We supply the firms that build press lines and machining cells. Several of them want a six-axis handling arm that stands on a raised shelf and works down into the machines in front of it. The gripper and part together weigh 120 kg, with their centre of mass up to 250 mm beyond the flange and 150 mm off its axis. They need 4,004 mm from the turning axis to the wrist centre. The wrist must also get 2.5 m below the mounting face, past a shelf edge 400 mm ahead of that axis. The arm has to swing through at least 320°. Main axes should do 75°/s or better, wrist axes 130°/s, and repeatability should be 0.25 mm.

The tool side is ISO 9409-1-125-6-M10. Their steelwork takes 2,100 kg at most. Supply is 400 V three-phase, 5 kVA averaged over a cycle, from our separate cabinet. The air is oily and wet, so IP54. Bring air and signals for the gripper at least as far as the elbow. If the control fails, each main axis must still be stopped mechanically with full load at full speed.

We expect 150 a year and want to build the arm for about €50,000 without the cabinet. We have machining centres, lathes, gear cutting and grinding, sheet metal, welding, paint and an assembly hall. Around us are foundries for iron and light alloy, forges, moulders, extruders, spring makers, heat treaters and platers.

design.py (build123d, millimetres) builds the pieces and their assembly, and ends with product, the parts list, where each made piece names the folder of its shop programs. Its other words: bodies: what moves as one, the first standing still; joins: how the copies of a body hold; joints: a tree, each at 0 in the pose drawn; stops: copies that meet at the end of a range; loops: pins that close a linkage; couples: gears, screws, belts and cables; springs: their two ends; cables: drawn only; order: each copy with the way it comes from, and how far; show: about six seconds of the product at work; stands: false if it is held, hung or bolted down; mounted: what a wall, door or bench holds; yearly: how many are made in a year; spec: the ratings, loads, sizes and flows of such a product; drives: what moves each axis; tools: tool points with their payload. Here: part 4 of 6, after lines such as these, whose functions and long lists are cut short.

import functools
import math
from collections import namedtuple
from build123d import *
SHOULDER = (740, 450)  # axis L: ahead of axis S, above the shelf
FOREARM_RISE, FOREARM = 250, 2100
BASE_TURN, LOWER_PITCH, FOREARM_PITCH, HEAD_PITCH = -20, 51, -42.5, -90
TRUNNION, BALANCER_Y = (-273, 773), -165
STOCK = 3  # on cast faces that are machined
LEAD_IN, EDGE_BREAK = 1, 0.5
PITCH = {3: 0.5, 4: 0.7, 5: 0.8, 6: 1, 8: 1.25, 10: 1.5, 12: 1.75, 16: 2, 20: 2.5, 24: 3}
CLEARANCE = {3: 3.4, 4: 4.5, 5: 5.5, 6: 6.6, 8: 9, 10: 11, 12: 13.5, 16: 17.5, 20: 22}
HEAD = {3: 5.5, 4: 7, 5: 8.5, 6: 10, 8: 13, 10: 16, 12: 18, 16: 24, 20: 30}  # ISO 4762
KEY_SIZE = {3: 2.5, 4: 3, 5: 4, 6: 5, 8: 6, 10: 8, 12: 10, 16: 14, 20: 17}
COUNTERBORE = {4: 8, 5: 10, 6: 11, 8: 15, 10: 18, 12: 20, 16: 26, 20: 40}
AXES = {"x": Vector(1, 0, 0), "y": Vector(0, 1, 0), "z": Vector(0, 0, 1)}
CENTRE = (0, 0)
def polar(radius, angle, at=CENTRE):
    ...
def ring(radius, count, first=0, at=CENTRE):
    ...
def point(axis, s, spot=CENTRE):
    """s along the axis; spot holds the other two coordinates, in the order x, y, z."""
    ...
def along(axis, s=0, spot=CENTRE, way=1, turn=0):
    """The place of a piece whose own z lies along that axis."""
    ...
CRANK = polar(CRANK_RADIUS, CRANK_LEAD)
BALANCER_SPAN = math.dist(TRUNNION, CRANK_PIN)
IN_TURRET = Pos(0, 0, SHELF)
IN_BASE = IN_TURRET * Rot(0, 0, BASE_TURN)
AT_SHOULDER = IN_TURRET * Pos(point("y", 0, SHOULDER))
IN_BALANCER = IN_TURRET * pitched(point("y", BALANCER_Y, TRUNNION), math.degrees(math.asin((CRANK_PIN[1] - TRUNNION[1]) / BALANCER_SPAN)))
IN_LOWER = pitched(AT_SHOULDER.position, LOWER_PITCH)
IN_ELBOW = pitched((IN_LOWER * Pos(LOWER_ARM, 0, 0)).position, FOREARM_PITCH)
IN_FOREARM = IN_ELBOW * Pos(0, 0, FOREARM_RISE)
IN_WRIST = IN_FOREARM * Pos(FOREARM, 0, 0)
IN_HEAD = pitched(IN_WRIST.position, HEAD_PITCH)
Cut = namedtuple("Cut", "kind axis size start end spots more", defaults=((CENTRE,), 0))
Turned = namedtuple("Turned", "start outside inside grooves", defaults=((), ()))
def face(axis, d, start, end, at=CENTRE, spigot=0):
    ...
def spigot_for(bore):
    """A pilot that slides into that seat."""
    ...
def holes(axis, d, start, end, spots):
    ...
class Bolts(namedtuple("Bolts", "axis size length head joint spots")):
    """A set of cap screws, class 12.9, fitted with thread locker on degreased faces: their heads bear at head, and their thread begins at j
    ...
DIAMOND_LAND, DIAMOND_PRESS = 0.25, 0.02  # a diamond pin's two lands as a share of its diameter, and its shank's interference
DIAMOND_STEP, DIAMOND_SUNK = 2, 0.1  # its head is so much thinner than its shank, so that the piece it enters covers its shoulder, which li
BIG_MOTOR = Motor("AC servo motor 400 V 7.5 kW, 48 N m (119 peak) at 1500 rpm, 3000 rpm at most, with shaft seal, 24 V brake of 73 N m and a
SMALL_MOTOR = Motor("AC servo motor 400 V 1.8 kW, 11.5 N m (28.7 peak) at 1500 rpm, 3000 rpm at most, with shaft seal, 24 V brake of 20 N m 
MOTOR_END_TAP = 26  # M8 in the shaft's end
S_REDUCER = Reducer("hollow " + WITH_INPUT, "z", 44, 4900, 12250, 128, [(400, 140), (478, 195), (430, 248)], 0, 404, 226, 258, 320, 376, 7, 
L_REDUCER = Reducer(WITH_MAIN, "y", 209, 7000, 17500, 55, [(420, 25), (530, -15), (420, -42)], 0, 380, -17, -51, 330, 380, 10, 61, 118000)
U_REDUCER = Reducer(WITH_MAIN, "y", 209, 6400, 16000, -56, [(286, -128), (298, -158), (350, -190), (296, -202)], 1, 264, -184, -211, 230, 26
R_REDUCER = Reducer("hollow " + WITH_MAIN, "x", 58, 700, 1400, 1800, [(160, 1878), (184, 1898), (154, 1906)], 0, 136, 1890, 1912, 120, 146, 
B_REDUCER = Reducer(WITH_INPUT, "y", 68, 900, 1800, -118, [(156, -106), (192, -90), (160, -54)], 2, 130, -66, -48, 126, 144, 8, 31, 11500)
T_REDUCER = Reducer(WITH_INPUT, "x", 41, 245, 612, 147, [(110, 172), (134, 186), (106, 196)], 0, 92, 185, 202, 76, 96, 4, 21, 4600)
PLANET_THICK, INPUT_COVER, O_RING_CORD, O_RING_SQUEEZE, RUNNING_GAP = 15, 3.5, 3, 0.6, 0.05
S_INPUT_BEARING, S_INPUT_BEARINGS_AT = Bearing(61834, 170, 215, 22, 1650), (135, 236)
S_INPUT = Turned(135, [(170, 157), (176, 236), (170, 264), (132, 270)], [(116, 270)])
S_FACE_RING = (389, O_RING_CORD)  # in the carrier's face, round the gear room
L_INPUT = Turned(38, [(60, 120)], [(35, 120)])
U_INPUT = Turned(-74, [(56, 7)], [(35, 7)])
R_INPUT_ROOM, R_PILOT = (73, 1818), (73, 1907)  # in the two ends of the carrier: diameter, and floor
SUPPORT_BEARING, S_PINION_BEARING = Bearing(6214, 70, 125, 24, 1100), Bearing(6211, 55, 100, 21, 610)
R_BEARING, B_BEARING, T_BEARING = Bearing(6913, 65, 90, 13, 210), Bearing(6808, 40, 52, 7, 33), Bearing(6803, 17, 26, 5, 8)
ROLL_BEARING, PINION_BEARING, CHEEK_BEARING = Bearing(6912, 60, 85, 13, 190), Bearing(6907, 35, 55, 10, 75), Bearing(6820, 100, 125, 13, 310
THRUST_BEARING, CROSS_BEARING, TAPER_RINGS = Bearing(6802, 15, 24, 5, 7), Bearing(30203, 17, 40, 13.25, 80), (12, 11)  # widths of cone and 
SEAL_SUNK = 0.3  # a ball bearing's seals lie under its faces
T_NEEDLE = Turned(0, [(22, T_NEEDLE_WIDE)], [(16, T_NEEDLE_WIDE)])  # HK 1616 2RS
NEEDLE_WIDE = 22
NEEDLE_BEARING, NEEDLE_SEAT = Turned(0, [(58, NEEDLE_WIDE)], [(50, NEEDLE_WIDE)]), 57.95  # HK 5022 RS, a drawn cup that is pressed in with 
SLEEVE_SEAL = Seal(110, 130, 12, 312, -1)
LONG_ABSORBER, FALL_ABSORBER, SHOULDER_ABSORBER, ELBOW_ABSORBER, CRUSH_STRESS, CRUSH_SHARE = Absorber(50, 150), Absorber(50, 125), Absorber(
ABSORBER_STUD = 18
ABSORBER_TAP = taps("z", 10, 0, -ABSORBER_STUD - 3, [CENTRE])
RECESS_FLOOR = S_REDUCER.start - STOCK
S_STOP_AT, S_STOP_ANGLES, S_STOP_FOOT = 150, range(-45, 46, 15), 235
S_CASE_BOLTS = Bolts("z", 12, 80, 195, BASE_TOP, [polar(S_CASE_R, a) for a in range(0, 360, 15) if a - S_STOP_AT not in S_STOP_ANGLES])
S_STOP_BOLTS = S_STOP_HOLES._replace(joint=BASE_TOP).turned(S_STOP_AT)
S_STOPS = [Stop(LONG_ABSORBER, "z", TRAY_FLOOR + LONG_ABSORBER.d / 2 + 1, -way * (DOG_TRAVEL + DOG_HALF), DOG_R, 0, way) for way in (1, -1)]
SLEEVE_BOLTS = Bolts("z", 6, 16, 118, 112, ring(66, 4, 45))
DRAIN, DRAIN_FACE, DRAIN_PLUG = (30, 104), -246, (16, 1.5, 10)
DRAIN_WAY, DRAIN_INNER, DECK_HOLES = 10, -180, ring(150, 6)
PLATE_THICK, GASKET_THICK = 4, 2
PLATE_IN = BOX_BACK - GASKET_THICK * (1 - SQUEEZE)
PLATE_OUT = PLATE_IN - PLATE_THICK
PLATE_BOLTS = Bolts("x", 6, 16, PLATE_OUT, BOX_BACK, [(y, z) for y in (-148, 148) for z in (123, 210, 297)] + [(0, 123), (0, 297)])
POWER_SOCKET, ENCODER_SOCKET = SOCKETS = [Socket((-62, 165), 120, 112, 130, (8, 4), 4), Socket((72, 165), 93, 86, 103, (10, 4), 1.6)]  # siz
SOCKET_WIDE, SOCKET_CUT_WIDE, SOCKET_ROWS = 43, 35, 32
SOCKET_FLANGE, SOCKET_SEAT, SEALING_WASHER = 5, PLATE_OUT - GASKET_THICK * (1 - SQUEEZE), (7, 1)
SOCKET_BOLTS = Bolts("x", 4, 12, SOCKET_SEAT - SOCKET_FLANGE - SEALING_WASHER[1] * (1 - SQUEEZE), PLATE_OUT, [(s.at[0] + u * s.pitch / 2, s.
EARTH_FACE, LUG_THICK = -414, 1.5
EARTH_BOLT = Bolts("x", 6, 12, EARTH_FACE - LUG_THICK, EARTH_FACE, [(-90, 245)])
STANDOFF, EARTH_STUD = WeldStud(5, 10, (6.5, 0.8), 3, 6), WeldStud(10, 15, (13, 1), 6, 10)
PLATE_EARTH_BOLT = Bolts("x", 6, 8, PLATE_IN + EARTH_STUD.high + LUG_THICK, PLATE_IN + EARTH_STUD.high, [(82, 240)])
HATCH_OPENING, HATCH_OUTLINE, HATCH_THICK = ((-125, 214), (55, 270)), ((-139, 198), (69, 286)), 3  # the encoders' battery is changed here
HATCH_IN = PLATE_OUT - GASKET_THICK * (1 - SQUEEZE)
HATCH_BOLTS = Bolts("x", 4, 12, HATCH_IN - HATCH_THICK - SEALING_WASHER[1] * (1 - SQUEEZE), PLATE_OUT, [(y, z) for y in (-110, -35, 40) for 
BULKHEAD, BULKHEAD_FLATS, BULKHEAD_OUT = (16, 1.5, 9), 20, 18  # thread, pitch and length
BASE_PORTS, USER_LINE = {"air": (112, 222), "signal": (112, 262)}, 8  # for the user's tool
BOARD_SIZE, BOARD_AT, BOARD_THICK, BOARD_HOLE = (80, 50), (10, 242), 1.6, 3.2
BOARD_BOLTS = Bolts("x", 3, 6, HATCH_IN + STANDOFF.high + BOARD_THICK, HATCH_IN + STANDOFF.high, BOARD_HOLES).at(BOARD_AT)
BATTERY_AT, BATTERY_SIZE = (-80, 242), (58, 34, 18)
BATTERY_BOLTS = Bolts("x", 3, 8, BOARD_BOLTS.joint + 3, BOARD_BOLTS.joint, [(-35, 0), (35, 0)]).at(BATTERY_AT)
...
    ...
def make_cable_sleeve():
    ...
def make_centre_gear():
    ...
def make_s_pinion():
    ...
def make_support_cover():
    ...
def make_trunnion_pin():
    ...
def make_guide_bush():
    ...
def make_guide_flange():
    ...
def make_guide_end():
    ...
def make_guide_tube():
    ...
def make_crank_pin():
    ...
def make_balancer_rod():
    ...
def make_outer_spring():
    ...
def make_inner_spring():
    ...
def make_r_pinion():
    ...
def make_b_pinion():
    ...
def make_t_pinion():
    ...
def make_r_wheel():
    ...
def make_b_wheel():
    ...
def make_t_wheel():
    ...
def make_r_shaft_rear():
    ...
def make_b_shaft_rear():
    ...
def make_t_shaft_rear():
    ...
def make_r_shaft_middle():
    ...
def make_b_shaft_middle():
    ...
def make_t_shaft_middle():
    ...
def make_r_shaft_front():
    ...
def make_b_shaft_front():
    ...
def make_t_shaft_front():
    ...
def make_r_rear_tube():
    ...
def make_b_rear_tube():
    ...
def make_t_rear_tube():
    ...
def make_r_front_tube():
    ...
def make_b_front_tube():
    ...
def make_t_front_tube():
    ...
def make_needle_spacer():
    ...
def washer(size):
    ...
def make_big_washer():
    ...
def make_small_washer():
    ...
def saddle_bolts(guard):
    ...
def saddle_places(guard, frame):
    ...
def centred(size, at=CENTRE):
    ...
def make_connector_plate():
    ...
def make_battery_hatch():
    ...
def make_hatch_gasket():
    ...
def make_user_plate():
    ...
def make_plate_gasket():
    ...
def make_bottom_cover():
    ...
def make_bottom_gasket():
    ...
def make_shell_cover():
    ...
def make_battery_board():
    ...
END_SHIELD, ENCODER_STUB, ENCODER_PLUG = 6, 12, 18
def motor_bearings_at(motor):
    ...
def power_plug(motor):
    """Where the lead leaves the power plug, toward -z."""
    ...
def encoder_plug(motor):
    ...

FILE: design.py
def plug_body(d, mouth, root):
    """An angled round plug with its union nut, on a socket that stands at z = root."""
    at = (mouth.X, 0)
    return [block("z", (mouth.X - d / 2 - 6, -d / 2 - 1), (mouth.X + d / 2 - 4, d / 2 + 1), root, root - d),
            spun("z", [(0, root - d), (d / 2 - 3, root - d), (d / 2 - 3, root - d - 4), (d / 2, root - d - 4), (d / 2, mouth.Z + 8), (d / 2 - 4, mouth.Z), (0, mouth.Z)], at)]


@functools.cache
def stator(motor):
    with BuildPart() as part:
        add(pad("z", square(motor.flange, motor.screw + 4), 0, -motor.plate, draft=0))
        with BuildSketch(Plane.XY.offset(-motor.plate)):
            RegularPolygon(motor.body / 2, 8, major_radius=False, rotation=22.5)
        extrude(amount=motor.plate - motor.stator)
        add(rod("z", spigot_for(motor.pilot), 0, motor.pilot_high))
        add(plug_body(motor.plug, power_plug(motor), motor.plug + 6 - motor.stator))
        (race, wide), (front, back), neck = motor.bearing, motor_bearings_at(motor), motor.collar + 1
        room = [(neck, back), (race + RUNNING_GAP, back + wide), (motor.rotor + 1, front), (race + RUNNING_GAP, front + wide), (neck, motor.pilot_high)]
        add(spun("z", [(0, -motor.stator), *contour(-motor.stator, room), (0, motor.pilot_high)]), mode=Mode.SUBTRACT)
        machine(holes("z", CLEARANCE[motor.screw], -motor.plate, 0, ring(motor.circle, 4, 45)))
    return part.part


def motor_end_tap(motor):
    return Bolts("z", 8, MOTOR_END_TAP - 2 * PITCH[8], motor.tip + 0.01, motor.tip, [CENTRE])


@functools.cache
def rotor(motor):
    (front, back), wide = motor_bearings_at(motor), motor.bearing[1]
    steps = [(ENCODER_STUB, -motor.brake), (motor.collar, back + wide), (motor.collar + 7, back + wide + 3), (motor.rotor, front - 3), (motor.collar + 7, front), (motor.collar, motor.shoulder), (motor.shaft - 0.01, motor.tip)]
    with BuildPart() as part:
        revolve(turned_section(Turned(12 - motor.encoder, steps)), Axis.Z)
        add(key_pocket(Keyed(motor.key, motor.shaft, motor.key_at)))
        machine(motor_end_tap(motor).threaded())
    return part.part


@functools.cache
def brake(motor):
    with BuildPart() as part:
        with BuildSketch(Plane.XY.offset(-motor.stator)):
            RegularPolygon(motor.body / 2 - 2, 8, major_radius=False, rotation=22.5)
        extrude(amount=motor.stator - motor.brake)
        chamfer(part.edges().group_by(Axis.Z)[0], 4)
        add(rod("z", motor.collar + 0.5, -motor.stator, -motor.brake), mode=Mode.SUBTRACT)
    return part.part


@functools.cache
def encoder(motor):
    r, stub = motor.encoder_d / 2, ENCODER_STUB / 2 + 0.25
    with BuildPart() as part:
        add(spun("z", [(stub, -motor.brake - 1), (r - 8, -motor.brake - 1), (r - 8, -motor.brake), (r, -motor.brake), (r, -motor.encoder, 6), (0, -motor.encoder), (0, 10 - motor.encoder), (stub, 10 - motor.encoder)]))
        add(plug_body(ENCODER_PLUG, encoder_plug(motor), -motor.brake - 4))
    return part.part


# ---------------------------------------------------------------- bought reducers: z runs along the joint's axis
def reducer_way(reducer):
    return math.copysign(1, reducer.face - reducer.start)


def race_wide(reducer):
    return min((reducer.race - reducer.waist) / 2, abs(reducer.head - reducer.start) / 3)


def main_bearings_at(reducer):
    """The lower z of each main bearing."""
    way, wide = reducer_way(reducer), race_wide(reducer)
    return [min(z, z + way * wide) for z in (reducer.start + way * 3, reducer.head - way * wide)]


def o_ring_at(reducer):
    ends = [reducer.start, *(z for _, z in reducer.case)]
    return (ends[reducer.seated] + ends[reducer.seated + 1]) / 2


def reducer_case(reducer, *bolts, cover=None):
    """cover: the openings of a cover at the closed end, in which the input runs."""
    way, wide, end, d = reducer_way(reducer), race_wide(reducer), reducer.case[-1][1], reducer.case[reducer.seated][0]
    outside = [(spigot_for(size) if k == reducer.seated else size, z) for k, (size, z) in enumerate(reducer.case)]
    inside = [(reducer.race, reducer.start + way * (3 + wide)), (reducer.waist + 2, reducer.head - way * wide), (reducer.race, reducer.head - way), (reducer.carrier + 2 * reducer.seal, end)]
    with BuildPart() as case:
        add(spun("z", contour(reducer.start, outside) + contour(reducer.start, inside)[::-1]))
        floor, at = d / 2 - O_RING_CORD + O_RING_SQUEEZE, o_ring_at(reducer)
        add(spun("z", [(floor, at - 2), (d / 2, at - 2), (d / 2, at + 2), (floor, at + 2)]), mode=Mode.SUBTRACT)
        if cover is not None:
            rim, bore, back, gap = outside[0][0] / 2, (reducer.bore - 1 + RUNNING_GAP) / 2, reducer.start - way * INPUT_COVER, reducer.start - way * 0.5
            add(spun("z", [(bore, back), (rim, back), (rim, reducer.start), (reducer.race / 2, reducer.start), (reducer.race / 2, gap), (bore, gap)]))
        machine(*(b.upright().through() for b in bolts), *(cover or ()))
    return case.part


def reducer_carrier(reducer, *cuts, spigot=None):
    steps = [(reducer.waist + 8, reducer.start + 3 * reducer_way(reducer)), (reducer.waist, reducer.head), (spigot_for(reducer.carrier), reducer.face), *([spigot] if spigot else [])]
    with BuildPart() as carrier:
        add(spun("z", contour(reducer.start, steps) + contour(reducer.start, [(reducer.bore, steps[-1][1])])[::-1]))
        machine(*cuts)
    return carrier.part


@functools.cache
def sealed_bearing(bore, outside, wide):
    return turned(Turned(0, [(outside, wide)], [(bore + RUNNING_GAP, wide)]))


def main_bearing_of(reducer):
    return sealed_bearing(reducer.waist, reducer.race, race_wide(reducer))


def motor_bearing(motor):
    return sealed_bearing(motor.collar, *motor.bearing)


def reducer_seal(reducer):
    way, end, inner = reducer_way(reducer), reducer.case[-1][1], reducer.carrier / 2
    outer = inner + reducer.seal
    with BuildPart() as seal:
        add(spun("z", [(outer, end), (outer, end - way * 8), (outer - 1.5, end - way * 8), (outer - 1.5, end - way * 2), (inner + 1.5, end - way * 2), (inner, end - way * 6), (inner, end)]))
    return seal.part


def o_ring(bore, cord, at=0):
    with BuildPart() as part:
        with Locations((0, 0, at)):
            Torus((bore + cord) / 2, cord / 2)
    return part.part


def reducer_o_ring(reducer):
    return o_ring(reducer.case[reducer.seated][0] - 2 * (O_RING_CORD - O_RING_SQUEEZE), O_RING_CORD, o_ring_at(reducer))


def planet_d(reducer):
    return reducer.waist / 2 - reducer.bore / 2 - 2


def planet_places(reducer):
    return [Pos(*at, reducer.start) for at in ring(reducer.bore / 2 + planet_d(reducer) / 2, 3, 90)]


def planet_shape(reducer):
    return Turned(0, [(planet_d(reducer), PLANET_THICK), (30, PLANET_THICK + 3)])


def reducer_input(piece, *cuts, key=None, keys=()):
    with BuildPart() as part:
        add(turned(piece, *cuts, keys=keys))
        if key:
            add(keyway(key, piece.inside[0][0], piece.start, piece.outside[-1][1]), mode=Mode.SUBTRACT)
    return part.part


S_RING_AT = S_REDUCER.face - O_RING_CORD / 2 + O_RING_SQUEEZE
S_CARRIER_CUTS = [
    TURRET_BOLTS.threaded(), Cut("groove", "z", S_FACE_RING[0] + O_RING_CORD + 4, S_RING_AT - O_RING_CORD / 2, S_REDUCER.face, more=S_FACE_RING[0] + O_RING_CORD - 4),
    Cut("groove", "z", S_INPUT_BEARING.outside, S_REDUCER.start, S_INPUT_BEARINGS_AT[0] + S_INPUT_BEARING.width), Cut("groove", "z", S_INPUT_BEARING.outside, S_INPUT_BEARINGS_AT[1], S_REDUCER.face),
]
R_CARRIER_BOLTS = [b._replace(head=b.head + FOREARM, joint=R_REDUCER.face) for b in (R_OUT_BOLTS, CARTRIDGE_BOLTS)]
B_CARRIER_SPIGOT = (spigot_for(B_SPIGOT), B_REDUCER.face + 4)
# Grease runs through the carriers of L, R, B and T, and the covers of B and T.
L_CARRIER_CUTS = [L_HUB_BOLTS.upright().threaded(), holes("z", 20, L_REDUCER.start, L_REDUCER.face, ring(100, 3, 30))]
R_CARRIER_CUTS = [*(b.upright().threaded() for b in R_CARRIER_BOLTS), Cut("groove", "z", R_INPUT_ROOM[0], R_REDUCER.start, R_INPUT_ROOM[1]), Cut("groove", "z", R_PILOT[0], R_PILOT[1], R_REDUCER.face), holes("z", 6, R_REDUCER.start, R_REDUCER.face, R_WAYS)]
B_COVER_OPENINGS = [holes("z", COUNTERBORE[B_OUT_BOLTS.size], B_REDUCER.start - INPUT_COVER, B_REDUCER.start, [polar(B_OUT_R, HEAD_PITCH - FOREARM_PITCH - a) for a in B_OUT_ANGLES])]
B_CARRIER_CUTS = [B_OUT_BOLTS.upright().spot_faced(11), B_OUT_BOLTS.upright().through(), holes("z", 8, B_REDUCER.start, B_CARRIER_SPIGOT[1], ring(30, 3))]
T_WAYS = ring(18, 3)
T_COVER_OPENINGS = [holes("z", 6, T_REDUCER.start - INPUT_COVER, T_REDUCER.start, T_WAYS)]
T_CARRIER_CUTS = [TOOL_BOLTS.upright().threaded(), *TOOL_DOWELS.entered(-1), face("z", 44, T_REDUCER.face, T_REDUCER.face - 3), holes("z", 6, T_REDUCER.start, T_REDUCER.face, T_WAYS)]

# ---------------------------------------------------------------- other bought parts
@functools.cache
def mitre_gear(hub):
    toe = mitre_toe(hub.teeth)
    pitch = hub.teeth.module * hub.teeth.teeth
    outline = [(hub.bore / 2, hub.front), (hub.recess / 2, hub.front), (hub.recess / 2, pitch * toe - hub.recess / 2), mitre_point(hub.teeth, 1, toe), mitre_point(hub.teeth, 1), (pitch - hub.back, hub.back),
               (hub.hub / 2, hub.back), (hub.hub / 2, hub.end), (hub.bore / 2, hub.end)]
    with BuildPart() as part:
        add(spun("z", outline))
        add(mitre_gaps(hub.teeth), mode=Mode.SUBTRACT)
        add(keyway(hub.key, hub.bore, hub.front, hub.end), mode=Mode.SUBTRACT)
    return part.part


def race_d(bearing):
    return round(bearing.bore + 0.32 * (bearing.outside - bearing.bore), 1)


def raceway(bearing, play):
    """The groove in which the balls run; they keep the two rings together."""
    land, deep = (race_d(bearing) + play) / 2, 0.04 * (bearing.outside - bearing.bore)
    back, front = 0.3 * bearing.width + play, 0.7 * bearing.width - play
    return [(land, front), (land - deep, front - deep), (land - deep, back + deep), (land, back)]


@functools.cache
def inner_ring(bearing):
    bore, land, wide = bearing.bore / 2, race_d(bearing) / 2, bearing.width
    with BuildPart() as part:
        add(spun("z", [(bore, 0), (bore, wide), (land, wide), *raceway(bearing, 0), (land, 0)]))
    return part.part


@functools.cache
def outer_ring(bearing):
    balls, rim, outer, wide = (race_d(bearing) + RUNNING_GAP) / 2, (0.3 * bearing.bore + 0.7 * bearing.outside) / 2, bearing.outside / 2, bearing.width
    with BuildPart() as part:
        add(spun("z", [(balls, SEAL_SUNK), (rim, SEAL_SUNK), (rim, 0), (outer, 0), (outer, wide), (rim, wide), (rim, wide - SEAL_SUNK), (balls, wide - SEAL_SUNK), *raceway(bearing, RUNNING_GAP)]))
    return part.part


def taper_track(z):
    """The radius at which the rollers meet the cup; z = 0 is the cone's back."""
    return 17.5 - z * math.tan(math.radians(13))


@functools.cache
def taper_cone():
    bore, wide = CROSS_BEARING.bore / 2, TAPER_RINGS[0]
    with BuildPart() as part:
        add(spun("z", [(bore, 0), (13, 0), (13, 2), (taper_track(2), 2), (taper_track(wide), wide), (bore, wide)]))
    return part.part


@functools.cache
def taper_cup():
    front, back, outer = CROSS_BEARING.width - TAPER_RINGS[1], CROSS_BEARING.width, CROSS_BEARING.outside / 2
    with BuildPart() as part:
        add(spun("z", [(taper_track(front) + RUNNING_GAP / 2, front), (outer, front), (outer, back), (taper_track(back) + RUNNING_GAP / 2, back)]))
    return part.part


@functools.cache
def shim(name):
    size = (SHIMS | SPACER_RINGS)[name]
    return washer(size._replace(bore=size.bore + SHIM_PLAY, outside=size.outside - SHIM_PLAY))


def lip_seal(seal, bore=None):
    """Its back lies at z = at or at + wide; bore: that of a seat which is not of the seal's own size."""
    back, way, outer, inner = seal.at + seal.wide * (seal.grease < 0), seal.grease, (bore or seal.outside) / 2, seal.shaft / 2
    rim, web = outer - min(3, (outer - inner) / 4), back + way * seal.wide / 4
    with BuildPart() as part:
        add(spun("z", [(inner, back), (outer, back), (outer, back + way * seal.wide), (rim, back + way * seal.wide), (rim, web), (inner + 1.5, web), (inner + 1, back + way * 0.7 * seal.wide), (inner, back + way * 0.7 * seal.wide)]))
    return part.part


@functools.cache
def parallel_key(key):
    with BuildPart() as part:
        add(key_shape(key))
    return part.part


def circlip(clip):
    with BuildPart() as part:
        add(tube(clip.outside, (clip.outside - clip.inside) / 2, 0, clip.thick))
        add(block("z", (-clip.outside, -1), (0, 1), 0, clip.thick), mode=Mode.SUBTRACT)
    return part.part


def hexagon_socket(across, top, deep):
    return prism("z", ring(across / math.sqrt(3), 6), top, top - deep)


@functools.cache
def cap_screw(size, length):
    r, head = size / 2, HEAD[size] / 2
    with BuildPart() as screw:
        add(spun("z", [(0, -length), (r - 0.6, -length), (r, 0.6 - length), (r, 0), (head, 0), (head, 0.9 * size), (head - 0.1 * size, size), (0, size)]))
        add(hexagon_socket(KEY_SIZE[size], size, 0.55 * size), mode=Mode.SUBTRACT)
    return screw.part


@functools.cache
def dowel(d, length):
    lead = 0.1 * d
    with BuildPart() as pin:
        add(spun("z", [(0, 0), (d / 2 - lead, 0), (d / 2, lead), (d / 2, length - lead), (d / 2 - lead, length), (0, length)]))
    return pin.part


def diamond_pin(pins):
    """The shank lies under z = 0, and the head's lands look along y."""
    half, lead, shank, head = pins.length / 2, 0.1 * pins.d, (pins.d + DIAMOND_PRESS) / 2, (pins.d - DIAMOND_STEP - pins.play) / 2
    land, foot = DIAMOND_LAND * head, -half - 1
    edge = (land, math.sqrt(head ** 2 - land ** 2))
    relief = [polar(-1, -60, edge), (land + edge[1] * math.tan(math.radians(30)), 0), polar(-1, 60, (land, -edge[1])), (pins.d, -pins.d), (pins.d, pins.d)]
    with BuildPart() as pin:
        add(spun("z", [(0, foot), (shank - EDGE_BREAK, foot), (shank, foot + lead), (shank, -DIAMOND_SUNK), (head, -DIAMOND_SUNK), (head, half - 2 * lead), (head - lead, half), (0, half)]))
        add([prism("z", relief, 0, half).rotate(Axis.Z, turn) for turn in (0, 180)], mode=Mode.SUBTRACT)
    return pin.part


def stud():
    with BuildPart() as part:
        add(spun("z", [(0, -STUD), (STUD_D / 2 - 0.6, -STUD), (STUD_D / 2, 0.6 - STUD), (STUD_D / 2, 0), (0, 0)]))
    return part.part


PLUG_LONG, BUFFER_STUD = 8, 18


@functools.cache
def screw_plug(d=10, length=PLUG_LONG):
    with BuildPart() as plug:
        add(rod("z", d, -length, 0))
        add(hexagon_socket(d / 2, 0, length / 2), mode=Mode.SUBTRACT)
    return plug.part


@functools.cache
def hexagon_plug():
    with BuildPart() as plug:
        add([rod("z", 10, -PLUG_LONG, 0), rod("z", 14, 0, 3), prism("z", ring(10 / math.sqrt(3), 6), 3, 9)])
    return plug.part


@functools.cache
def buffer():
    r = BUFFER_D / 2
    with BuildPart() as part:
        add(spun("z", [(0, -BUFFER_STUD), (5, -BUFFER_STUD), (5, 0), (r, 0), (r, 4), (r - 4, BUFFER_HIGH, 6), (0, BUFFER_HIGH)]))
    return part.part


@functools.cache
def absorber(size):
    """z = 0 is its foot."""
    stud_r, r = ABSORBER_TAP.size / 2, size.d / 2
    with BuildPart() as part:
        add(spun("z", [(0, -ABSORBER_STUD), (stud_r, -ABSORBER_STUD), (stud_r, 0), (r, 0), (r, size.long, 2), (0, size.long)]))
    return part.part


SOCKET_HIGH, SOCKET_DEEP = 29, 22


def socket_flange(size, thick):
    with BuildPart() as flange:
        add(pad("z", corners(*centred((size.pitch + 10, SOCKET_WIDE)), 5), 0, thick, draft=0))
        machine(holes("z", CLEARANCE[4], thick, 0, [(u * size.pitch / 2, v * SOCKET_ROWS / 2) for u in (-1, 1) for v in (-1, 1)]))
    return flange.part


def socket_gasket(size):
    with BuildPart() as gasket:
        add(socket_flange(size, GASKET_THICK))
        add(pad("z", corners(*centred((size.cut_out, SOCKET_CUT_WIDE)), 3), 0, GASKET_THICK, draft=0), mode=Mode.SUBTRACT)
    return gasket.part


@functools.cache
def sealing_washer():
    d, thick = SEALING_WASHER
    return tube(d, (d - SOCKET_BOLTS.size) / 2, 0, thick)


def socket(size):
    """A bulkhead housing with its insert; z = 0 lies on its gasket."""
    inside = lambda wall: corners(*centred((size.cut_out - 2 * wall, SOCKET_CUT_WIDE - 2 * wall)), 3)
    with BuildPart() as part:
        add(socket_flange(size, SOCKET_FLANGE))
        add(pad("z", corners(*centred((size.body, SOCKET_WIDE - 2)), 8), SOCKET_FLANGE, SOCKET_HIGH, draft=0))
        add(pad("z", inside(1), 0, -SOCKET_DEEP, draft=0))
        add(pad("z", inside(3), SOCKET_HIGH, 10, draft=0), mode=Mode.SUBTRACT)
        with Locations((0, 0, 10)), GridLocations((size.cut_out - 10) / size.pins[0], (SOCKET_CUT_WIDE - 8) / size.pins[1], *size.pins):
            Cylinder(size.pin_d / 2, 14, align=(Align.CENTER, Align.CENTER, Align.MIN))
    return part.part


LUG_LONG, LUG_AXIS = 24, 2.6


@functools.cache
def earth_lug():
    """The lead leaves along -y."""
    with BuildPart() as lug:
        add(pad("z", [(0, 0, 6), (0, -14, 2.5)], 0, LUG_THICK, draft=0))
        add(rod("y", 5, -LUG_LONG, -14, (0, LUG_AXIS)))
        add(rod("z", 6.4, 0, LUG_THICK), mode=Mode.SUBTRACT)
    return lug.part


def lead_size(lead):
    return USER_LINE if lead in USER_SPOTS else ENCODER_CORES if lead[1] else POWER_CORES[lead[0]]


def lead_grip(blank, leads):
    """It has a hole along z for each lead."""
    span = blank.bounding_box()
    with BuildPart() as grip:
        add(blank)
        add([rod("z", lead_size(lead), span.min.Z, span.max.Z, spot) for lead, spot in leads.items()], mode=Mode.SUBTRACT)
    return grip.part


def cable_transit():
    """It seals the sleeve's foot, and grips each lead there."""
    return lead_grip(rod("z", CABLE_SLEEVE.inside[0][0] + 0.4, 0, TRANSIT_HIGH), LEAD_SPOTS | USER_SPOTS)


@functools.cache
def saddle_insert():
    return lead_grip(rod("z", INSERT_D, -INSERT_LONG / 2, INSERT_LONG / 2), HARNESS_LEADS)


@functools.cache
def pair_clamp():
    """Its screw lies along x."""
    long, wide, high = PAIR_CLAMP
    with BuildPart() as clamp:
        add(lead_grip(pad("x", corners(*centred((wide, long)), 4), -high / 2, high / 2, draft=0), PAIR_LEADS["L"]))
        machine(holes("x", CLEARANCE[6], -high / 2, high / 2, [CENTRE]))
    return clamp.part


def bell_mouth():
    with BuildPart() as bush:
        add(spun("z", BELL_MOUTH))
    return bush.part


@functools.cache
def bulkhead(bore):
    """z = 0 lies on the plate."""
    d, _, length = BULKHEAD
    with BuildPart() as part:
        add([prism("z", ring(BULKHEAD_FLATS / math.sqrt(3), 6), 0, 5), rod("z", d, -length, 0), rod("z", d - 2, 5, BULKHEAD_OUT)])
        add(rod("z", bore, 6, BULKHEAD_OUT), mode=Mode.SUBTRACT)
    return part.part


def guard_stay():
    """z = 0 is its foot."""
    with BuildPart() as stay:
        add([prism("z", ring(STAY_FLATS / math.sqrt(3), 6, 30), 0, STAY_LONG), rod("z", STAY_NUT.size, -STAY_STUD, 0)])
        machine(STAY_NUT.threaded())
    return stay.part


def battery_pack():
    with BuildPart() as pack:
        add(pad("z", corners(*centred(BATTERY_SIZE), 6), 0, BATTERY_SIZE[2], edge=3, draft=0))
        add(pad("z", [(u - BATTERY_AT[0], 0, 5) for u, _ in BATTERY_BOLTS.spots], 0, 3, draft=0))
        machine(holes("z", CLEARANCE[3], 3, 0, [(u - BATTERY_AT[0], 0) for u, _ in BATTERY_BOLTS.spots]))
    return pack.part


@functools.cache
def weld_stud(stud):
    with BuildPart() as post:
        add(rod("z", stud.d, 0, stud.high))
        add(rod("z", stud.flange[0], 0, stud.flange[1]))
        add(rod("z", stud.size, stud.high - stud.thread, stud.high), mode=Mode.SUBTRACT)
    return post.part


SADDLE_NUTS = Bolts("z", 4, SADDLE_FOOT, -1, 0, ring(SADDLE_PITCH / 2, 2, 90))


@functools.cache
def saddle(through=False):
    """The harness runs along x; z = 0 lies on the guard. Its feet have nuts, or holes for M6."""
    r, reach = HARNESS / 2, SADDLE_PITCH / 2 + 6
    with BuildPart() as part:
        add(pad("x", [(0, -r, r + SADDLE_THICK), (0, r, r + SADDLE_THICK)], -SADDLE_WIDE / 2, SADDLE_WIDE / 2, draft=0))
        add(block("x", (-reach, 0), (reach, SADDLE_FOOT), -SADDLE_WIDE / 2, SADDLE_WIDE / 2))
        add(pad("x", [(0, -r, r), (0, r, r)], -SADDLE_WIDE, SADDLE_WIDE, draft=0), mode=Mode.SUBTRACT)
        split(bisect_by=Plane.XY, keep=Keep.TOP)
        machine(holes("z", CLEARANCE[6], SADDLE_FOOT, 0, SADDLE_NUTS.spots) if through else SADDLE_NUTS.threaded())
    return part.part


# ---------------------------------------------------------------- where the pieces stand
def levelled(place):
    """The same place, turned about its z until its x is level."""
    plane = Plane(place)
    return Plane(plane.origin, x_dir=plane.z_dir.cross(AXES["z"]), z_dir=plane.z_dir).location


def in_saddle(place):
    """The middle of what lies in a saddle; z runs along the leads."""
    return levelled(place * Pos(0, 0, INSERT_D / 2) * Rot(0, 90, 0))


def clamp_place(frame, bolt, way):
    """The leads run that way, along its z."""
    return frame * Plane(point(bolt.axis, (bolt.head + bolt.joint) / 2, *bolt.spots), x_dir=AXES[bolt.axis] * bolt.way, z_dir=way).location


ON_BASE, ON_TURRET = IN_BASE * along("z"), IN_TURRET * along("z")
ON_L, ON_ARM_HUB, ON_ARM_HEAD, ON_U = AT_SHOULDER * along("y"), IN_LOWER * along("y"), IN_LOWER * along("y", 0, ELBOW), IN_ELBOW * along("y")
ON_FOREARM, ON_WRIST, ON_BARREL, ON_CHEEK, ON_HEAD = IN_FOREARM * along("x"), IN_WRIST * along("x"), IN_WRIST * along("y"), IN_HEAD * along("y"), IN_HEAD * along("x")
ON_BALANCER, ON_CRANK = IN_BALANCER * along("x"), IN_LOWER * along("y", 0, CRANK)
IN_EYE, IN_DISC = IN_BALANCER * Pos(BALANCER_SPAN, 0, 0), IN_BALANCER * Pos(DISC_AT, 0, 0)
IN_SECOND = IN_HEAD * Pos(SECOND[0], 0, 0)
IN_S_STOP = IN_BASE * Rot(0, 0, S_STOP_AT)
S_ABSORBERS, L_ABSORBERS, U_ABSORBERS = ([frame * stop.place(at) for stop in stops] for frame, stops, at in ((IN_S_STOP, S_STOPS, CENTRE), (IN_TURRET, L_STOPS, SHOULDER), (IN_LOWER, U_STOPS, ELBOW)))
ON_S_PINION = IN_TURRET * along("z", 0, S_MOTOR_AT, turn=S_PINION_TURN)
ON_PINIONS = {k: IN_FOREARM * along("x", 0, at, turn=PINION_TURNS[k]) for k, at in WRIST_MOTORS.items()}
ON_B_INPUT, ON_T_INPUT = IN_WRIST * along("y", turn=-B_INPUT_TURN), IN_HEAD * along("x", turn=T_INPUT_TURN)
ON_CROSS_SHAFTS = [IN_WRIST * along("y", turn=CROSS_TURN), IN_SECOND * along("y", turn=SECOND_TURN)]
ON_CARTRIDGES = [ON_BARREL, IN_SECOND * along("y")]
ON_TRUNNIONS = [IN_TURRET * along("y", BALANCER_Y, TRUNNION, way) for way in (-1, 1)]
FLIPPED = Rot(180, 0, 0)
ARM_ROTORS = [ON_S_PINION * Pos(0, 0, PEDESTAL_TOP) * FLIPPED, ON_L * Pos(0, 0, L_MOTOR_FACE) * FLIPPED, ON_U * Pos(0, 0, U_MOTOR_FACE) * FLIPPED]
ARM_STATORS = [IN_TURRET * along("z", PEDESTAL_TOP, S_MOTOR_AT, -1, 180), IN_TURRET * along("y", L_MOTOR_FACE, SHOULDER, -1, 180), IN_ELBOW * along("y", U_MOTOR_FACE, CENTRE, -1, -90)]
WRIST_ROTORS = [place * Pos(0, 0, MOTOR_PLATE[0]) for place in ON_PINIONS.values()]
WRIST_STATORS = [IN_FOREARM * along("x", MOTOR_PLATE[0], at, turn=turn) for at, turn in zip(WRIST_MOTORS.values(), (90, 0, 0))]
GUARDS = [(REAR_GUARD, IN_TURRET), (FRONT_GUARD, IN_TURRET), (ARM_GUARD, IN_LOWER), (ELBOW_GUARD, IN_FOREARM)]
SPACERS = [frame * along("y", b.head + GUARD_THICK, spot) for guard, frame in GUARDS for b in guard.bolts for spot in b.spots]
SADDLES = [place for guard, frame in GUARDS for place in saddle_places(guard, frame)]
HOOPS = [IN_TURRET * along("z", FLOOR + STOCK, HOOP_AT, turn=90), IN_TURRET * WALL_HOOP, IN_ELBOW * along("z", CUP_PAD_TOP, CUP_HOOP_AT, turn=90)]
INSERTS, ON_GROMMET = [in_saddle(place) for place in SADDLES + HOOPS[2:]], levelled(IN_TURRET * along("y", 0, LEAD_PORT))
PAIR_CLAMPS = [*(clamp_place(IN_TURRET, bolt, AXES["x"]) for bolt in L_CLAMP_BOLTS), clamp_place(IN_ELBOW, U_CLAMP_BOLT, -AXES["z"])]
NEEDLES = [place * Pos(0, 0, NEEDLE_FLOOR) for place in ON_TRUNNIONS] + [IN_EYE * along("y", y) for y in (-NEEDLE_WIDE, 0)]
BIG_WASHERS = [IN_TURRET * along("z", S_PINION_BOLT.head, S_MOTOR_AT), ON_L * Pos(0, 0, L_INPUT_BOLT.head), ON_U * Pos(0, 0, U_INPUT_BOLT.head)]
SMALL_WASHERS = [ON_PINIONS[k] * Pos(0, 0, b.head - SMALL_WASHER.thick) for k, b in PINION_BOLTS.items()]
END_WASHERS = [ON_FOREARM * Pos(0, 0, T_SHAFT_BOLT.head - END_WASHER.thick), *[place * Pos(0, 0, z) for place in ON_CROSS_SHAFTS for z in (CROSS_END_BOLTS[0].head, TRANSFER_TEETH.end)], ON_HEAD * Pos(0, 0, T_INPUT_BOLT.head)]
T_MITRES = [ON_WRIST * FLIPPED, *ON_CROSS_SHAFTS, ON_T_INPUT * Pos(0, 0, SECOND[0])]
SMALL_KEYS = [ON_FOREARM * key_place(FRONT_KEYS["T"]), *[place * key_place(keyed) for place in ON_CROSS_SHAFTS for keyed in CROSS_KEYS], ON_T_INPUT * key_place(T_INPUT_KEY)]
R_BEARINGS, B_BEARINGS, T_BEARINGS = ([ON_FOREARM * Pos(0, 0, at[k]) for at in (REAR_BEARINGS_AT, MIDDLE_BEARINGS_AT)] for k in "RBT")
CROSS_BEARINGS = [place * back for place in ON_CARTRIDGES for back in (Pos(0, 0, CROSS_BACKS[0]), Pos(0, 0, CROSS_BACKS[1]) * FLIPPED)]
PINION_SHIMS = [ON_FOREARM * Pos(0, 0, FRONT_BEARINGS_AT["B"] + z) for z in (-SHIM, PINION_BEARING.width)]
SEALING_WASHERS = [IN_BASE * along("x", seat_at, spot, -1) for seat_at, b in ((SOCKET_SEAT - SOCKET_FLANGE, SOCKET_BOLTS), (HATCH_IN - HATCH_THICK, HATCH_BOLTS)) for spot in b.spots]
EARTH_LUGS = [IN_BASE * along("x", EARTH_FACE, *EARTH_BOLT.spots, -1, 180), IN_BASE * along("x", PLATE_EARTH_BOLT.joint, *PLATE_EARTH_BOLT.spots)]
BULKHEADS = {k: [IN_BASE * along("x", PLATE_OUT, BASE_PORTS[k], -1), IN_ELBOW * along("y", USER_BOLTS.head, USER_PORTS[k])] for k in BASE_PORTS}

# Each grease plug: the body that carries it, and its place. Every reducer lies between an inlet and an outlet; that of S is the drain.
# In the wrist, grease runs from the wrist cover through reducer B to the barrel, from the side cover through the taper bearings, and from the snout through reducer T to the flange.
PLUG_SUNK = 0.5
PLUGS = {
    "S": ("turret", IN_TURRET * along("z", FLOOR + STOCK, S_PLUG)),
    "L top": ("turret", IN_TURRET * along("y", 110, L_PLUGS[0])), "L bottom": ("turret", IN_TURRET * along("y", 110, L_PLUGS[1])), "L outlet": ("lower arm", IN_LOWER * along("y", HUB_ROOM[1], L_OUTLET, -1)),
    "U head": ("lower arm", IN_LOWER * along("y", POCKET_FLOOR - 14, ELBOW, -1)), "U cup": ("forearm", IN_ELBOW * along("y", U_CUP[1], U_PLUG)),
    "case top": ("forearm", IN_FOREARM * along("z", CASE_TOP, CASE_PLUG)), "case side": ("forearm", IN_FOREARM * along("y", CASE_SIDE, CASE_OUTLET)),
    "R inlet": ("forearm", IN_FOREARM * along("z", ROLL_R - PLUG_SUNK, ROLL_PLUG)), "R outlet": ("wrist", IN_WRIST * along("y", WRIST_FLANGE_R - PLUG_SUNK, R_OUTLET)),
    "barrel": ("wrist", IN_WRIST * along("z", BARREL_R - PLUG_SUNK)),
    "flange": ("flange", ON_HEAD * Pos(0, 0, TOOL_RECESS)),
    "guide bush": ("balancer", IN_BALANCER * along("y", BUSH_PLUG_FACE - PLUG_SUNK, BUSH_PLUG)),
    "crank pin": ("lower arm", ON_CRANK * Pos(0, 0, CRANK_PIN_SHAPE.start) * FLIPPED),
    **{f"{side} trunnion": ("turret", place * Pos(0, 0, TRUNNION_PIN.outside[-1][-1])) for side, place in zip(("near", "far"), ON_TRUNNIONS)},
    **{f"deck {n}": ("base", IN_BASE * along("z", RECESS_FLOOR, spot)) for n, spot in enumerate(DECK_HOLES)},
}
HEXAGON_PLUGS = {"wrist cover": ("head", IN_HEAD * along("y", B_COVER.start, B_PLUG, -1)), "side cover": ("head", IN_HEAD * along("y", SIDE_COVER_OUT, T_PLUG)), "snout": ("head", IN_HEAD * along("y", NEAR_CHEEK_OUT, HEAD_PLUG, -1))}

# Each set of screws: the body that carries it, its frame, and its holes.
SCREWS = {
    "S case screw": ("base", IN_BASE, [S_CASE_BOLTS]),
    "S stop screw": ("base", IN_BASE, [S_STOP_BOLTS]),
    "Sleeve screw": ("base", IN_BASE, [SLEEVE_BOLTS]),
    "Bottom cover screw": ("base", IN_BASE, [BOTTOM_BOLTS]),
    "Earth screw": ("base", IN_BASE, [EARTH_BOLT]),
    "Plate earth screw": ("base", IN_BASE, [PLATE_EARTH_BOLT]),
    "Connector plate screw": ("base", IN_BASE, [PLATE_BOLTS]),
    "Socket screw": ("base", IN_BASE, [SOCKET_BOLTS]),
    "Hatch screw": ("base", IN_BASE, [HATCH_BOLTS]),
    "Board screw": ("base", IN_BASE, [BOARD_BOLTS]),
    "Battery screw": ("base", IN_BASE, [BATTERY_BOLTS]),
    "Centre gear screw": ("S input", IN_TURRET, [CENTRE_GEAR_BOLTS]),
    "S pinion screw": ("S rotor", IN_TURRET, [S_PINION_BOLT]),
    "Turret screw": ("turret", IN_TURRET, [TURRET_BOLTS]),
    "Hoop screw": ("turret", IN_TURRET, [FLOOR_HOOP_BOLTS]),
    "Wall hoop screw": ("turret", IN_TURRET * WALL_HOOP, [WALL_HOOP_BOLTS]),
    "L clamp screw": ("turret", IN_TURRET, L_CLAMP_BOLTS),
    "S motor screw": ("turret", IN_TURRET, [S_MOTOR_BOLTS]),
    "L case screw": ("turret", AT_SHOULDER, [L_CASE_BOLTS]),
    "L motor screw": ("turret", IN_TURRET, [L_MOTOR_BOLTS]),
    "L input screw": ("L rotor", IN_TURRET, [L_INPUT_BOLT]),
    "Support arm screw": ("turret", IN_TURRET, [SUPPORT_BOLTS]),
    "Support cover screw": ("turret", AT_SHOULDER, [SUPPORT_COVER_BOLTS]),
    "Yoke screw": ("turret", IN_TURRET, [YOKE_BOLTS]),
    "Near trunnion screw": ("turret", IN_TURRET, TRUNNION_BOLTS[:1]),
    "Far trunnion screw": ("turret", IN_TURRET, TRUNNION_BOLTS[1:]),
    "Rear guard screw": ("turret", IN_TURRET, REAR_GUARD.bolts),
    "Front guard screw": ("turret", IN_TURRET, FRONT_GUARD.bolts),
    "Rear saddle screw": ("turret", IN_TURRET, saddle_bolts(REAR_GUARD)),
    "Front saddle screw": ("turret", IN_TURRET, saddle_bolts(FRONT_GUARD)),
    "Balancer cap screw": ("balancer", IN_BALANCER, [CAP_BOLTS]),
    "Shell cover screw": ("balancer", IN_BALANCER, [SHELL_COVER_BOLTS]),
    "Guide bush screw": ("balancer", IN_BALANCER, [BUSH_BOLTS]),
    "Guide screw": ("balancer", IN_BALANCER, [GUIDE_BOLTS]),
    "Spring disc screw": ("rod", IN_BALANCER, [DISC_BOLT]),
    "Hub screw": ("lower arm", IN_LOWER, [L_HUB_BOLTS]),
    "Elbow screw": ("lower arm", IN_LOWER, [U_HEAD_BOLTS.at(ELBOW)]),
    "Crank screw": ("lower arm", IN_LOWER, [CRANK_BOLTS.at(CRANK)]),
    "Arm guard screw": ("lower arm", IN_LOWER, ARM_GUARD.bolts),
    "Arm saddle screw": ("lower arm", IN_LOWER, saddle_bolts(ARM_GUARD)),

    "U case screw": ("forearm", IN_ELBOW, [U_CASE_BOLTS]),
    "U motor screw": ("forearm", IN_ELBOW, [U_MOTOR_BOLTS]),
    "Cup hoop screw": ("forearm", IN_ELBOW, [CUP_HOOP_BOLTS]),
    "U clamp screw": ("forearm", IN_ELBOW, [U_CLAMP_BOLT]),
    "U input screw": ("U rotor", IN_ELBOW, [U_INPUT_BOLT]),
    "Cradle screw": ("forearm", IN_ELBOW, [CRADLE_BOLTS]),
    "User plate screw": ("forearm", IN_ELBOW, [USER_BOLTS]),
    "Motor plate screw": ("forearm", IN_FOREARM, [MOTOR_PLATE_BOLTS]),
    "Wrist motor screw": ("forearm", IN_FOREARM, [WRIST_MOTOR_BOLTS]),
    "R pinion screw": ("R rotor", IN_FOREARM, [PINION_BOLTS["R"]]),
    "B pinion screw": ("B rotor", IN_FOREARM, [PINION_BOLTS["B"]]),
    "T pinion screw": ("T rotor", IN_FOREARM, [PINION_BOLTS["T"]]),
    "Root screw": ("forearm", IN_FOREARM, [ROOT_BOLTS]),
    "Collar screw": ("forearm", IN_FOREARM, [COLLAR_BOLTS]),
    "Collar back screw": ("forearm", IN_FOREARM, [COLLAR_BACK_BOLTS]),
    "R case screw": ("forearm", IN_FOREARM, [R_CASE_BOLTS]),
    "Elbow guard screw": ("forearm", IN_FOREARM, ELBOW_GUARD.bolts),
    "Stay screw": ("forearm", IN_FOREARM, ELBOW_GUARD.stays),
    "Elbow saddle screw": ("forearm", IN_FOREARM, saddle_bolts(ELBOW_GUARD)),
    "T shaft screw": ("T shaft", IN_FOREARM, [T_SHAFT_BOLT]),
    "Wrist body screw": ("wrist", IN_WRIST, [R_OUT_BOLTS]),
    "Pinion cartridge screw": ("wrist", IN_WRIST, [CARTRIDGE_BOLTS]),
    "B carrier screw": ("wrist", IN_WRIST, [B_OUT_BOLTS]),
    "Cross cartridge screw": ("wrist", IN_WRIST, [CROSS_BOLTS]),
    "B input screw": ("B input", IN_WRIST, [B_INPUT_BOLT]),
    "Cross shaft screw": ("cross shaft", IN_WRIST, CROSS_END_BOLTS),
    "Second shaft screw": ("second shaft", IN_SECOND, CROSS_END_BOLTS),
    "B case screw": ("head", IN_HEAD, [B_CASE_BOLTS]),
    "Wrist cover screw": ("head", IN_HEAD, [B_COVER_BOLTS]),
    "Second cartridge screw": ("head", IN_SECOND, [SECOND_BOLTS]),
    "Side cover screw": ("head", IN_HEAD, [SIDE_COVER_BOLTS]),
    "T case screw": ("head", IN_HEAD, [T_CASE_BOLTS]),
    "T input screw": ("T input", IN_HEAD, [T_INPUT_BOLT]),
    "Flange screw": ("flange", IN_HEAD, [TOOL_BOLTS]),
}


def screws(name):
    _, frame, sets = SCREWS[name]
    return [(place, cap_screw(b.size, b.length)) for b in sets for place in b.places(frame)]


if __name__ == "__main__":
    assembly = Compound(children=[
        IN_BASE * make_base(),  # Base-1
        ON_BASE * make_cable_sleeve(),  # Cable sleeve-1
        IN_BASE * make_bottom_cover(),  # Bottom cover-1
        IN_BASE * make_bottom_gasket(),  # Bottom gasket-1
        IN_BASE * make_connector_plate(),  # Connector plate-1
        IN_BASE * make_plate_gasket(),  # Plate gasket-1
        IN_BASE * make_battery_hatch(),  # Battery hatch-1
        IN_BASE * make_hatch_gasket(),  # Hatch gasket-1
        ON_BASE * Pos(0, 0, sum(CABLE_SLEEVE.grooves[0][1:]) / 2) * o_ring(*SLEEVE_RING),  # Sleeve O-ring-1
        ON_BASE * Pos(0, 0, CABLE_SLEEVE.start) * cable_transit(),  # Cable transit-1
        ON_BASE * bell_mouth(),  # Bell mouth-1
        IN_BASE * along("y", DRAIN_FACE, DRAIN, -1) * screw_plug(*DRAIN_PLUG[::2]),  # Drain plug-1
        *[place * earth_lug() for place in EARTH_LUGS],  # Earth lug
        IN_BASE * along("x", PLATE_IN, *PLATE_EARTH_BOLT.spots) * weld_stud(EARTH_STUD),  # Earth stud-1
        IN_BASE * along("x", PLATE_OUT, POWER_SOCKET.at, -1) * socket_gasket(POWER_SOCKET),  # Power socket gasket-1
        IN_BASE * along("x", PLATE_OUT, ENCODER_SOCKET.at, -1) * socket_gasket(ENCODER_SOCKET),  # Encoder socket gasket-1
        IN_BASE * along("x", SOCKET_SEAT, POWER_SOCKET.at, -1) * socket(POWER_SOCKET),  # Power socket-1
        IN_BASE * along("x", SOCKET_SEAT, ENCODER_SOCKET.at, -1) * socket(ENCODER_SOCKET),  # Encoder socket-1
        *[place * sealing_washer() for place in SEALING_WASHERS],  # Sealing washer
        *[place * bulkhead(USER_LINE) for place in BULKHEADS["air"]],  # Air fitting
        *[place * bulkhead(USER_LINE + 2) for place in BULKHEADS["signal"]],  # Signal socket
        *[IN_BASE * along("x", HATCH_IN, at) * weld_stud(STANDOFF) for at in STANDOFFS],  # Standoff
        IN_BASE * along("x", BOARD_BOLTS.joint, BOARD_AT) * make_battery_board(),  # Battery board-1
        IN_BASE * along("x", BATTERY_BOLTS.joint, BATTERY_AT) * battery_pack(),  # Battery pack-1
        ON_BASE * reducer_case(S_REDUCER, S_CASE_BOLTS, S_STOP_BOLTS._replace(head=S_CASE_BOLTS.head)),  # S reducer case-1
        ON_TURRET * reducer_carrier(S_REDUCER, *S_CARRIER_CUTS),  # S reducer carrier-1
        *[ON_BASE * Pos(0, 0, z) * main_bearing_of(S_REDUCER) for z in main_bearings_at(S_REDUCER)],  # S main bearing
        ON_BASE * reducer_seal(S_REDUCER),  # S lip seal-1
        ON_BASE * reducer_o_ring(S_REDUCER),  # S O-ring-1
        ON_TURRET * Pos(0, 0, S_RING_AT) * o_ring(*S_FACE_RING),  # S face O-ring-1
        *[ON_TURRET * Pos(0, 0, z) * sealed_bearing(*S_INPUT_BEARING[1:4]) for z in S_INPUT_BEARINGS_AT],  # S input bearing
        ON_TURRET * reducer_input(S_INPUT, CENTRE_GEAR_BOLTS.threaded()),  # S reducer input-1
        ON_TURRET * make_centre_gear(),  # Centre gear-1
        ON_S_PINION * make_s_pinion(),  # S pinion-1
        ON_S_PINION * Pos(0, 0, S_BEARING_AT) * inner_ring(S_PINION_BEARING),  # S pinion bearing inner ring-1
        ON_S_PINION * Pos(0, 0, S_BEARING_AT) * outer_ring(S_PINION_BEARING),  # S pinion bearing outer ring-1
        ON_S_PINION * Pos(0, 0, S_PINION_CLIP.at) * circlip(S_PINION_CLIP),  # S pinion circlip-1
        IN_S_STOP * make_s_stop(),  # S stop-1
        IN_S_STOP * make_stop_dog(),  # Stop dog-1
        *[place * absorber(LONG_ABSORBER) for place in S_ABSORBERS],  # Long absorber
        IN_TURRET * make_turret(),  # Turret-1
        ON_TURRET * lip_seal(SLEEVE_SEAL),  # Sleeve seal-1
        ON_GROMMET * lead_grip(turned(LEAD_GROMMET), SHOULDER_LEADS),  # Lead grommet-1
        *[place * saddle(through=True) for place in HOOPS],  # Lead hoop
        *[place * pair_clamp() for place in PAIR_CLAMPS],  # Lead clamp
        *[place * stator(BIG_MOTOR) for place in ARM_STATORS],  # Arm motor stator
        *[place * brake(BIG_MOTOR) for place in ARM_STATORS],  # Arm motor brake
        *[place * encoder(BIG_MOTOR) for place in ARM_STATORS],  # Arm motor encoder
        *[place * rotor(BIG_MOTOR) for place in ARM_ROTORS],  # Arm motor rotor
        *[place * Pos(0, 0, z) * motor_bearing(BIG_MOTOR) for place in ARM_STATORS for z in motor_bearings_at(BIG_MOTOR)],  # Arm motor bearing
        *[place * make_big_washer() for place in BIG_WASHERS],  # Big washer
        ON_L * reducer_case(L_REDUCER, L_CASE_BOLTS),  # L reducer case-1
        ON_ARM_HUB * reducer_carrier(L_REDUCER, *L_CARRIER_CUTS),  # L reducer carrier-1
        *[ON_L * Pos(0, 0, z) * main_bearing_of(L_REDUCER) for z in main_bearings_at(L_REDUCER)],  # L main bearing
        ON_L * reducer_seal(L_REDUCER),  # L lip seal-1
        ON_L * reducer_o_ring(L_REDUCER),  # L O-ring-1
        *[ON_ARM_HUB * place * turned(planet_shape(L_REDUCER)) for place in planet_places(L_REDUCER)],  # L planet gear
        ON_L * reducer_input(L_INPUT, key=BIG_MOTOR.key),  # L reducer input-1
        L_ABSORBERS[0] * absorber(FALL_ABSORBER),  # Fall absorber-1
        L_ABSORBERS[1] * absorber(SHOULDER_ABSORBER),  # Shoulder absorber-1
        IN_LOWER * make_lower_arm(),  # Lower arm-1
        IN_TURRET * make_support_arm(),  # Support arm-1
        *[place * dowel(YOKE_DOWELS.d, YOKE_DOWELS.length) for place in YOKE_DOWELS.places(IN_TURRET)],  # Turret dowel
        YOKE_DOWELS.diamond_place(IN_TURRET, 1) * diamond_pin(YOKE_DOWELS),  # Turret diamond pin-1
        ON_L * Pos(0, 0, SUPPORT_BEARING_AT) * inner_ring(SUPPORT_BEARING),  # Support bearing inner ring-1
        ON_L * Pos(0, 0, SUPPORT_BEARING_AT) * outer_ring(SUPPORT_BEARING),  # Support bearing outer ring-1
        ON_L * make_support_cover(),  # Support cover-1
        *[IN_TURRET * along("y", BUFFER_OUT, at, -1) * buffer() for at in BUFFERS],  # Buffer
        IN_TURRET * make_yoke(),  # Yoke-1
        *[place * make_trunnion_pin() for place in ON_TRUNNIONS],  # Trunnion pin
        *[place * turned(NEEDLE_BEARING) for place in NEEDLES],  # Needle bearing
        IN_BALANCER * make_balancer_shell(),  # Balancer shell-1
        IN_BALANCER * make_balancer_cap(),  # Balancer cap-1
        IN_BALANCER * make_shell_cover(),  # Shell cover-1
        ON_BALANCER * make_guide_bush(),  # Guide bush-1
        ON_BALANCER * Pos(0, 0, WIPER_AT) * washer(WIPER),  # Rod wiper-1
        ON_BALANCER * make_guide_flange(),  # Guide flange-1
        ON_BALANCER * make_guide_tube(),  # Guide tube-1
        ON_BALANCER * make_guide_end(),  # Guide end-1
        ON_BALANCER * turned(REAR_BUSH),  # Rear bush-1
        ON_BALANCER * Pos(0, 0, OUTER_SPRING.back) * make_outer_spring(),  # Outer spring-1
        ON_BALANCER * Pos(0, 0, INNER_SPRING.back) * make_inner_spring(),  # Inner spring-1
        IN_BALANCER * make_balancer_rod(),  # Balancer rod-1
        IN_DISC * make_spring_disc(),  # Spring disc-1
        ON_BALANCER * Pos(0, 0, ROD_FRONT + STUD_IN_EYE) * stud(),  # Rod stud-1
        IN_EYE * make_rod_eye(),  # Rod eye-1
        IN_EYE * along("y", EYE_CLIP.at) * circlip(EYE_CLIP),  # Eye snap ring-1
        ON_CRANK * make_crank_pin(),  # Crank pin-1
        ON_U * reducer_case(U_REDUCER, U_CASE_BOLTS),  # U reducer case-1
        ON_ARM_HEAD * reducer_carrier(U_REDUCER, U_HEAD_BOLTS.upright().threaded()),  # U reducer carrier-1
        *[ON_U * Pos(0, 0, z) * main_bearing_of(U_REDUCER) for z in main_bearings_at(U_REDUCER)],  # U main bearing
        ON_U * reducer_seal(U_REDUCER),  # U lip seal-1
        ON_U * reducer_o_ring(U_REDUCER),  # U O-ring-1
        *[ON_ARM_HEAD * place * turned(planet_shape(U_REDUCER)) for place in planet_places(U_REDUCER)],  # U planet gear
        ON_U * reducer_input(U_INPUT, key=BIG_MOTOR.key),  # U reducer input-1
        *[place * absorber(ELBOW_ABSORBER) for place in U_ABSORBERS],  # Elbow absorber
        IN_ELBOW * make_elbow_housing(),  # Elbow housing-1
        IN_ELBOW * make_user_plate(),  # User plate-1
        *[place * dowel(CRADLE_DOWELS.d, CRADLE_DOWELS.length) for place in CRADLE_DOWELS.places(IN_ELBOW)],  # Cradle dowel
        CRADLE_DOWELS.diamond_place(IN_ELBOW, 1) * diamond_pin(CRADLE_DOWELS),  # Cradle diamond pin-1
        IN_FOREARM * make_gear_case(),  # Gear case-1
        *[place * dowel(MOTOR_PLATE_DOWELS.d, MOTOR_PLATE_DOWELS.length) for place in MOTOR_PLATE_DOWELS.places(IN_FOREARM)],  # Motor plate dowel
        MOTOR_PLATE_DOWELS.diamond_place(IN_FOREARM, -1) * diamond_pin(MOTOR_PLATE_DOWELS),  # Motor plate diamond pin-1
        IN_FOREARM * make_motor_plate(),  # Motor plate-1
        *[place * stator(SMALL_MOTOR) for place in WRIST_STATORS],  # Wrist motor stator
        *[place * brake(SMALL_MOTOR) for place in WRIST_STATORS],  # Wrist motor brake
        *[place * encoder(SMALL_MOTOR) for place in WRIST_STATORS],  # Wrist motor encoder
        *[place * rotor(SMALL_MOTOR) for place in WRIST_ROTORS],  # Wrist motor rotor
        *[place * Pos(0, 0, z) * motor_bearing(SMALL_MOTOR) for place in WRIST_STATORS for z in motor_bearings_at(SMALL_MOTOR)],  # Wrist motor bearing
        *[place * make_small_washer() for place in SMALL_WASHERS],  # Small washer
        ON_PINIONS["R"] * make_r_pinion(),  # R pinion-1
        ON_FOREARM * make_r_wheel(),  # R wheel-1
        ON_FOREARM * key_place(WHEEL_KEYS["R"]) * parallel_key(R_KEY),  # R wheel key-1
        ON_FOREARM * Pos(0, 0, WHEEL_CLIPS["R"].at) * circlip(WHEEL_CLIPS["R"]),  # R wheel circlip-1
        ON_FOREARM * make_r_shaft_rear(),  # R shaft rear-1
        ON_FOREARM * make_r_rear_tube(),  # R rear tube-1
        ON_FOREARM * make_r_shaft_middle(),  # R shaft middle-1
        ON_FOREARM * make_r_front_tube(),  # R front tube-1
        ON_FOREARM * make_r_shaft_front(),  # R shaft front-1
        *[place * inner_ring(R_BEARING) for place in R_BEARINGS],  # R shaft bearing inner ring
        *[place * outer_ring(R_BEARING) for place in R_BEARINGS],  # R shaft bearing outer ring
        ON_FOREARM * Pos(0, 0, FRONT_BEARINGS_AT["R"]) * inner_ring(ROLL_BEARING),  # Roll bearing inner ring-1
        ON_FOREARM * Pos(0, 0, FRONT_BEARINGS_AT["R"]) * outer_ring(ROLL_BEARING),  # Roll bearing outer ring-1
        ON_FOREARM * turned(SHAFT_SEAL),  # Shaft seal-1
        ON_FOREARM * lip_seal(GEAR_CASE_SEALS["R"]),  # R rear seal-1
        ON_FOREARM * lip_seal(GEAR_CASE_SEALS["B"], SHAFT_REARS["R"].inside[0][0]),  # B rear seal-1
        ON_FOREARM * lip_seal(GEAR_CASE_SEALS["T"], SHAFT_REARS["B"].inside[0][0]),  # T rear seal-1
        ON_PINIONS["B"] * make_b_pinion(),  # B pinion-1
        ON_FOREARM * make_b_wheel(),  # B wheel-1
        ON_FOREARM * key_place(WHEEL_KEYS["B"]) * parallel_key(B_KEY),  # B wheel key-1
        ON_FOREARM * Pos(0, 0, WHEEL_CLIPS["B"].at) * circlip(WHEEL_CLIPS["B"]),  # B wheel circlip-1
        ON_FOREARM * make_b_shaft_rear(),  # B shaft rear-1
        ON_FOREARM * make_b_rear_tube(),  # B rear tube-1
        ON_FOREARM * make_b_shaft_middle(),  # B shaft middle-1
        ON_FOREARM * make_b_front_tube(),  # B front tube-1
        ON_FOREARM * make_b_shaft_front(),  # B shaft front-1
        *[place * inner_ring(B_BEARING) for place in B_BEARINGS],  # B shaft bearing inner ring
        *[place * outer_ring(B_BEARING) for place in B_BEARINGS],  # B shaft bearing outer ring
        ON_PINIONS["T"] * make_t_pinion(),  # T pinion-1
        ON_FOREARM * make_t_wheel(),  # T wheel-1
        ON_FOREARM * key_place(WHEEL_KEYS["T"]) * parallel_key(T_KEY),  # T wheel key-1
        ON_FOREARM * Pos(0, 0, WHEEL_CLIPS["T"].at) * circlip(WHEEL_CLIPS["T"]),  # T wheel circlip-1
        ON_FOREARM * make_t_shaft_rear(),  # T shaft rear-1
        ON_FOREARM * make_t_rear_tube(),  # T rear tube-1
        ON_FOREARM * make_t_shaft_middle(),  # T shaft middle-1
        ON_FOREARM * make_t_front_tube(),  # T front tube-1
        ON_FOREARM * make_t_shaft_front(),  # T shaft front-1
        *[place * inner_ring(T_BEARING) for place in T_BEARINGS],  # T shaft bearing inner ring
        *[place * outer_ring(T_BEARING) for place in T_BEARINGS],  # T shaft bearing outer ring
        *[ON_FOREARM * Pos(0, 0, z) * turned(T_NEEDLE) for z in T_NEEDLES_AT],  # T needle bearing
        ON_FOREARM * make_needle_spacer(),  # Needle spacer-1
        ON_FOREARM * Pos(0, 0, FRONT_BEARINGS_AT["T"] - SHIM) * shim("Thrust shim"),  # Thrust shim-1
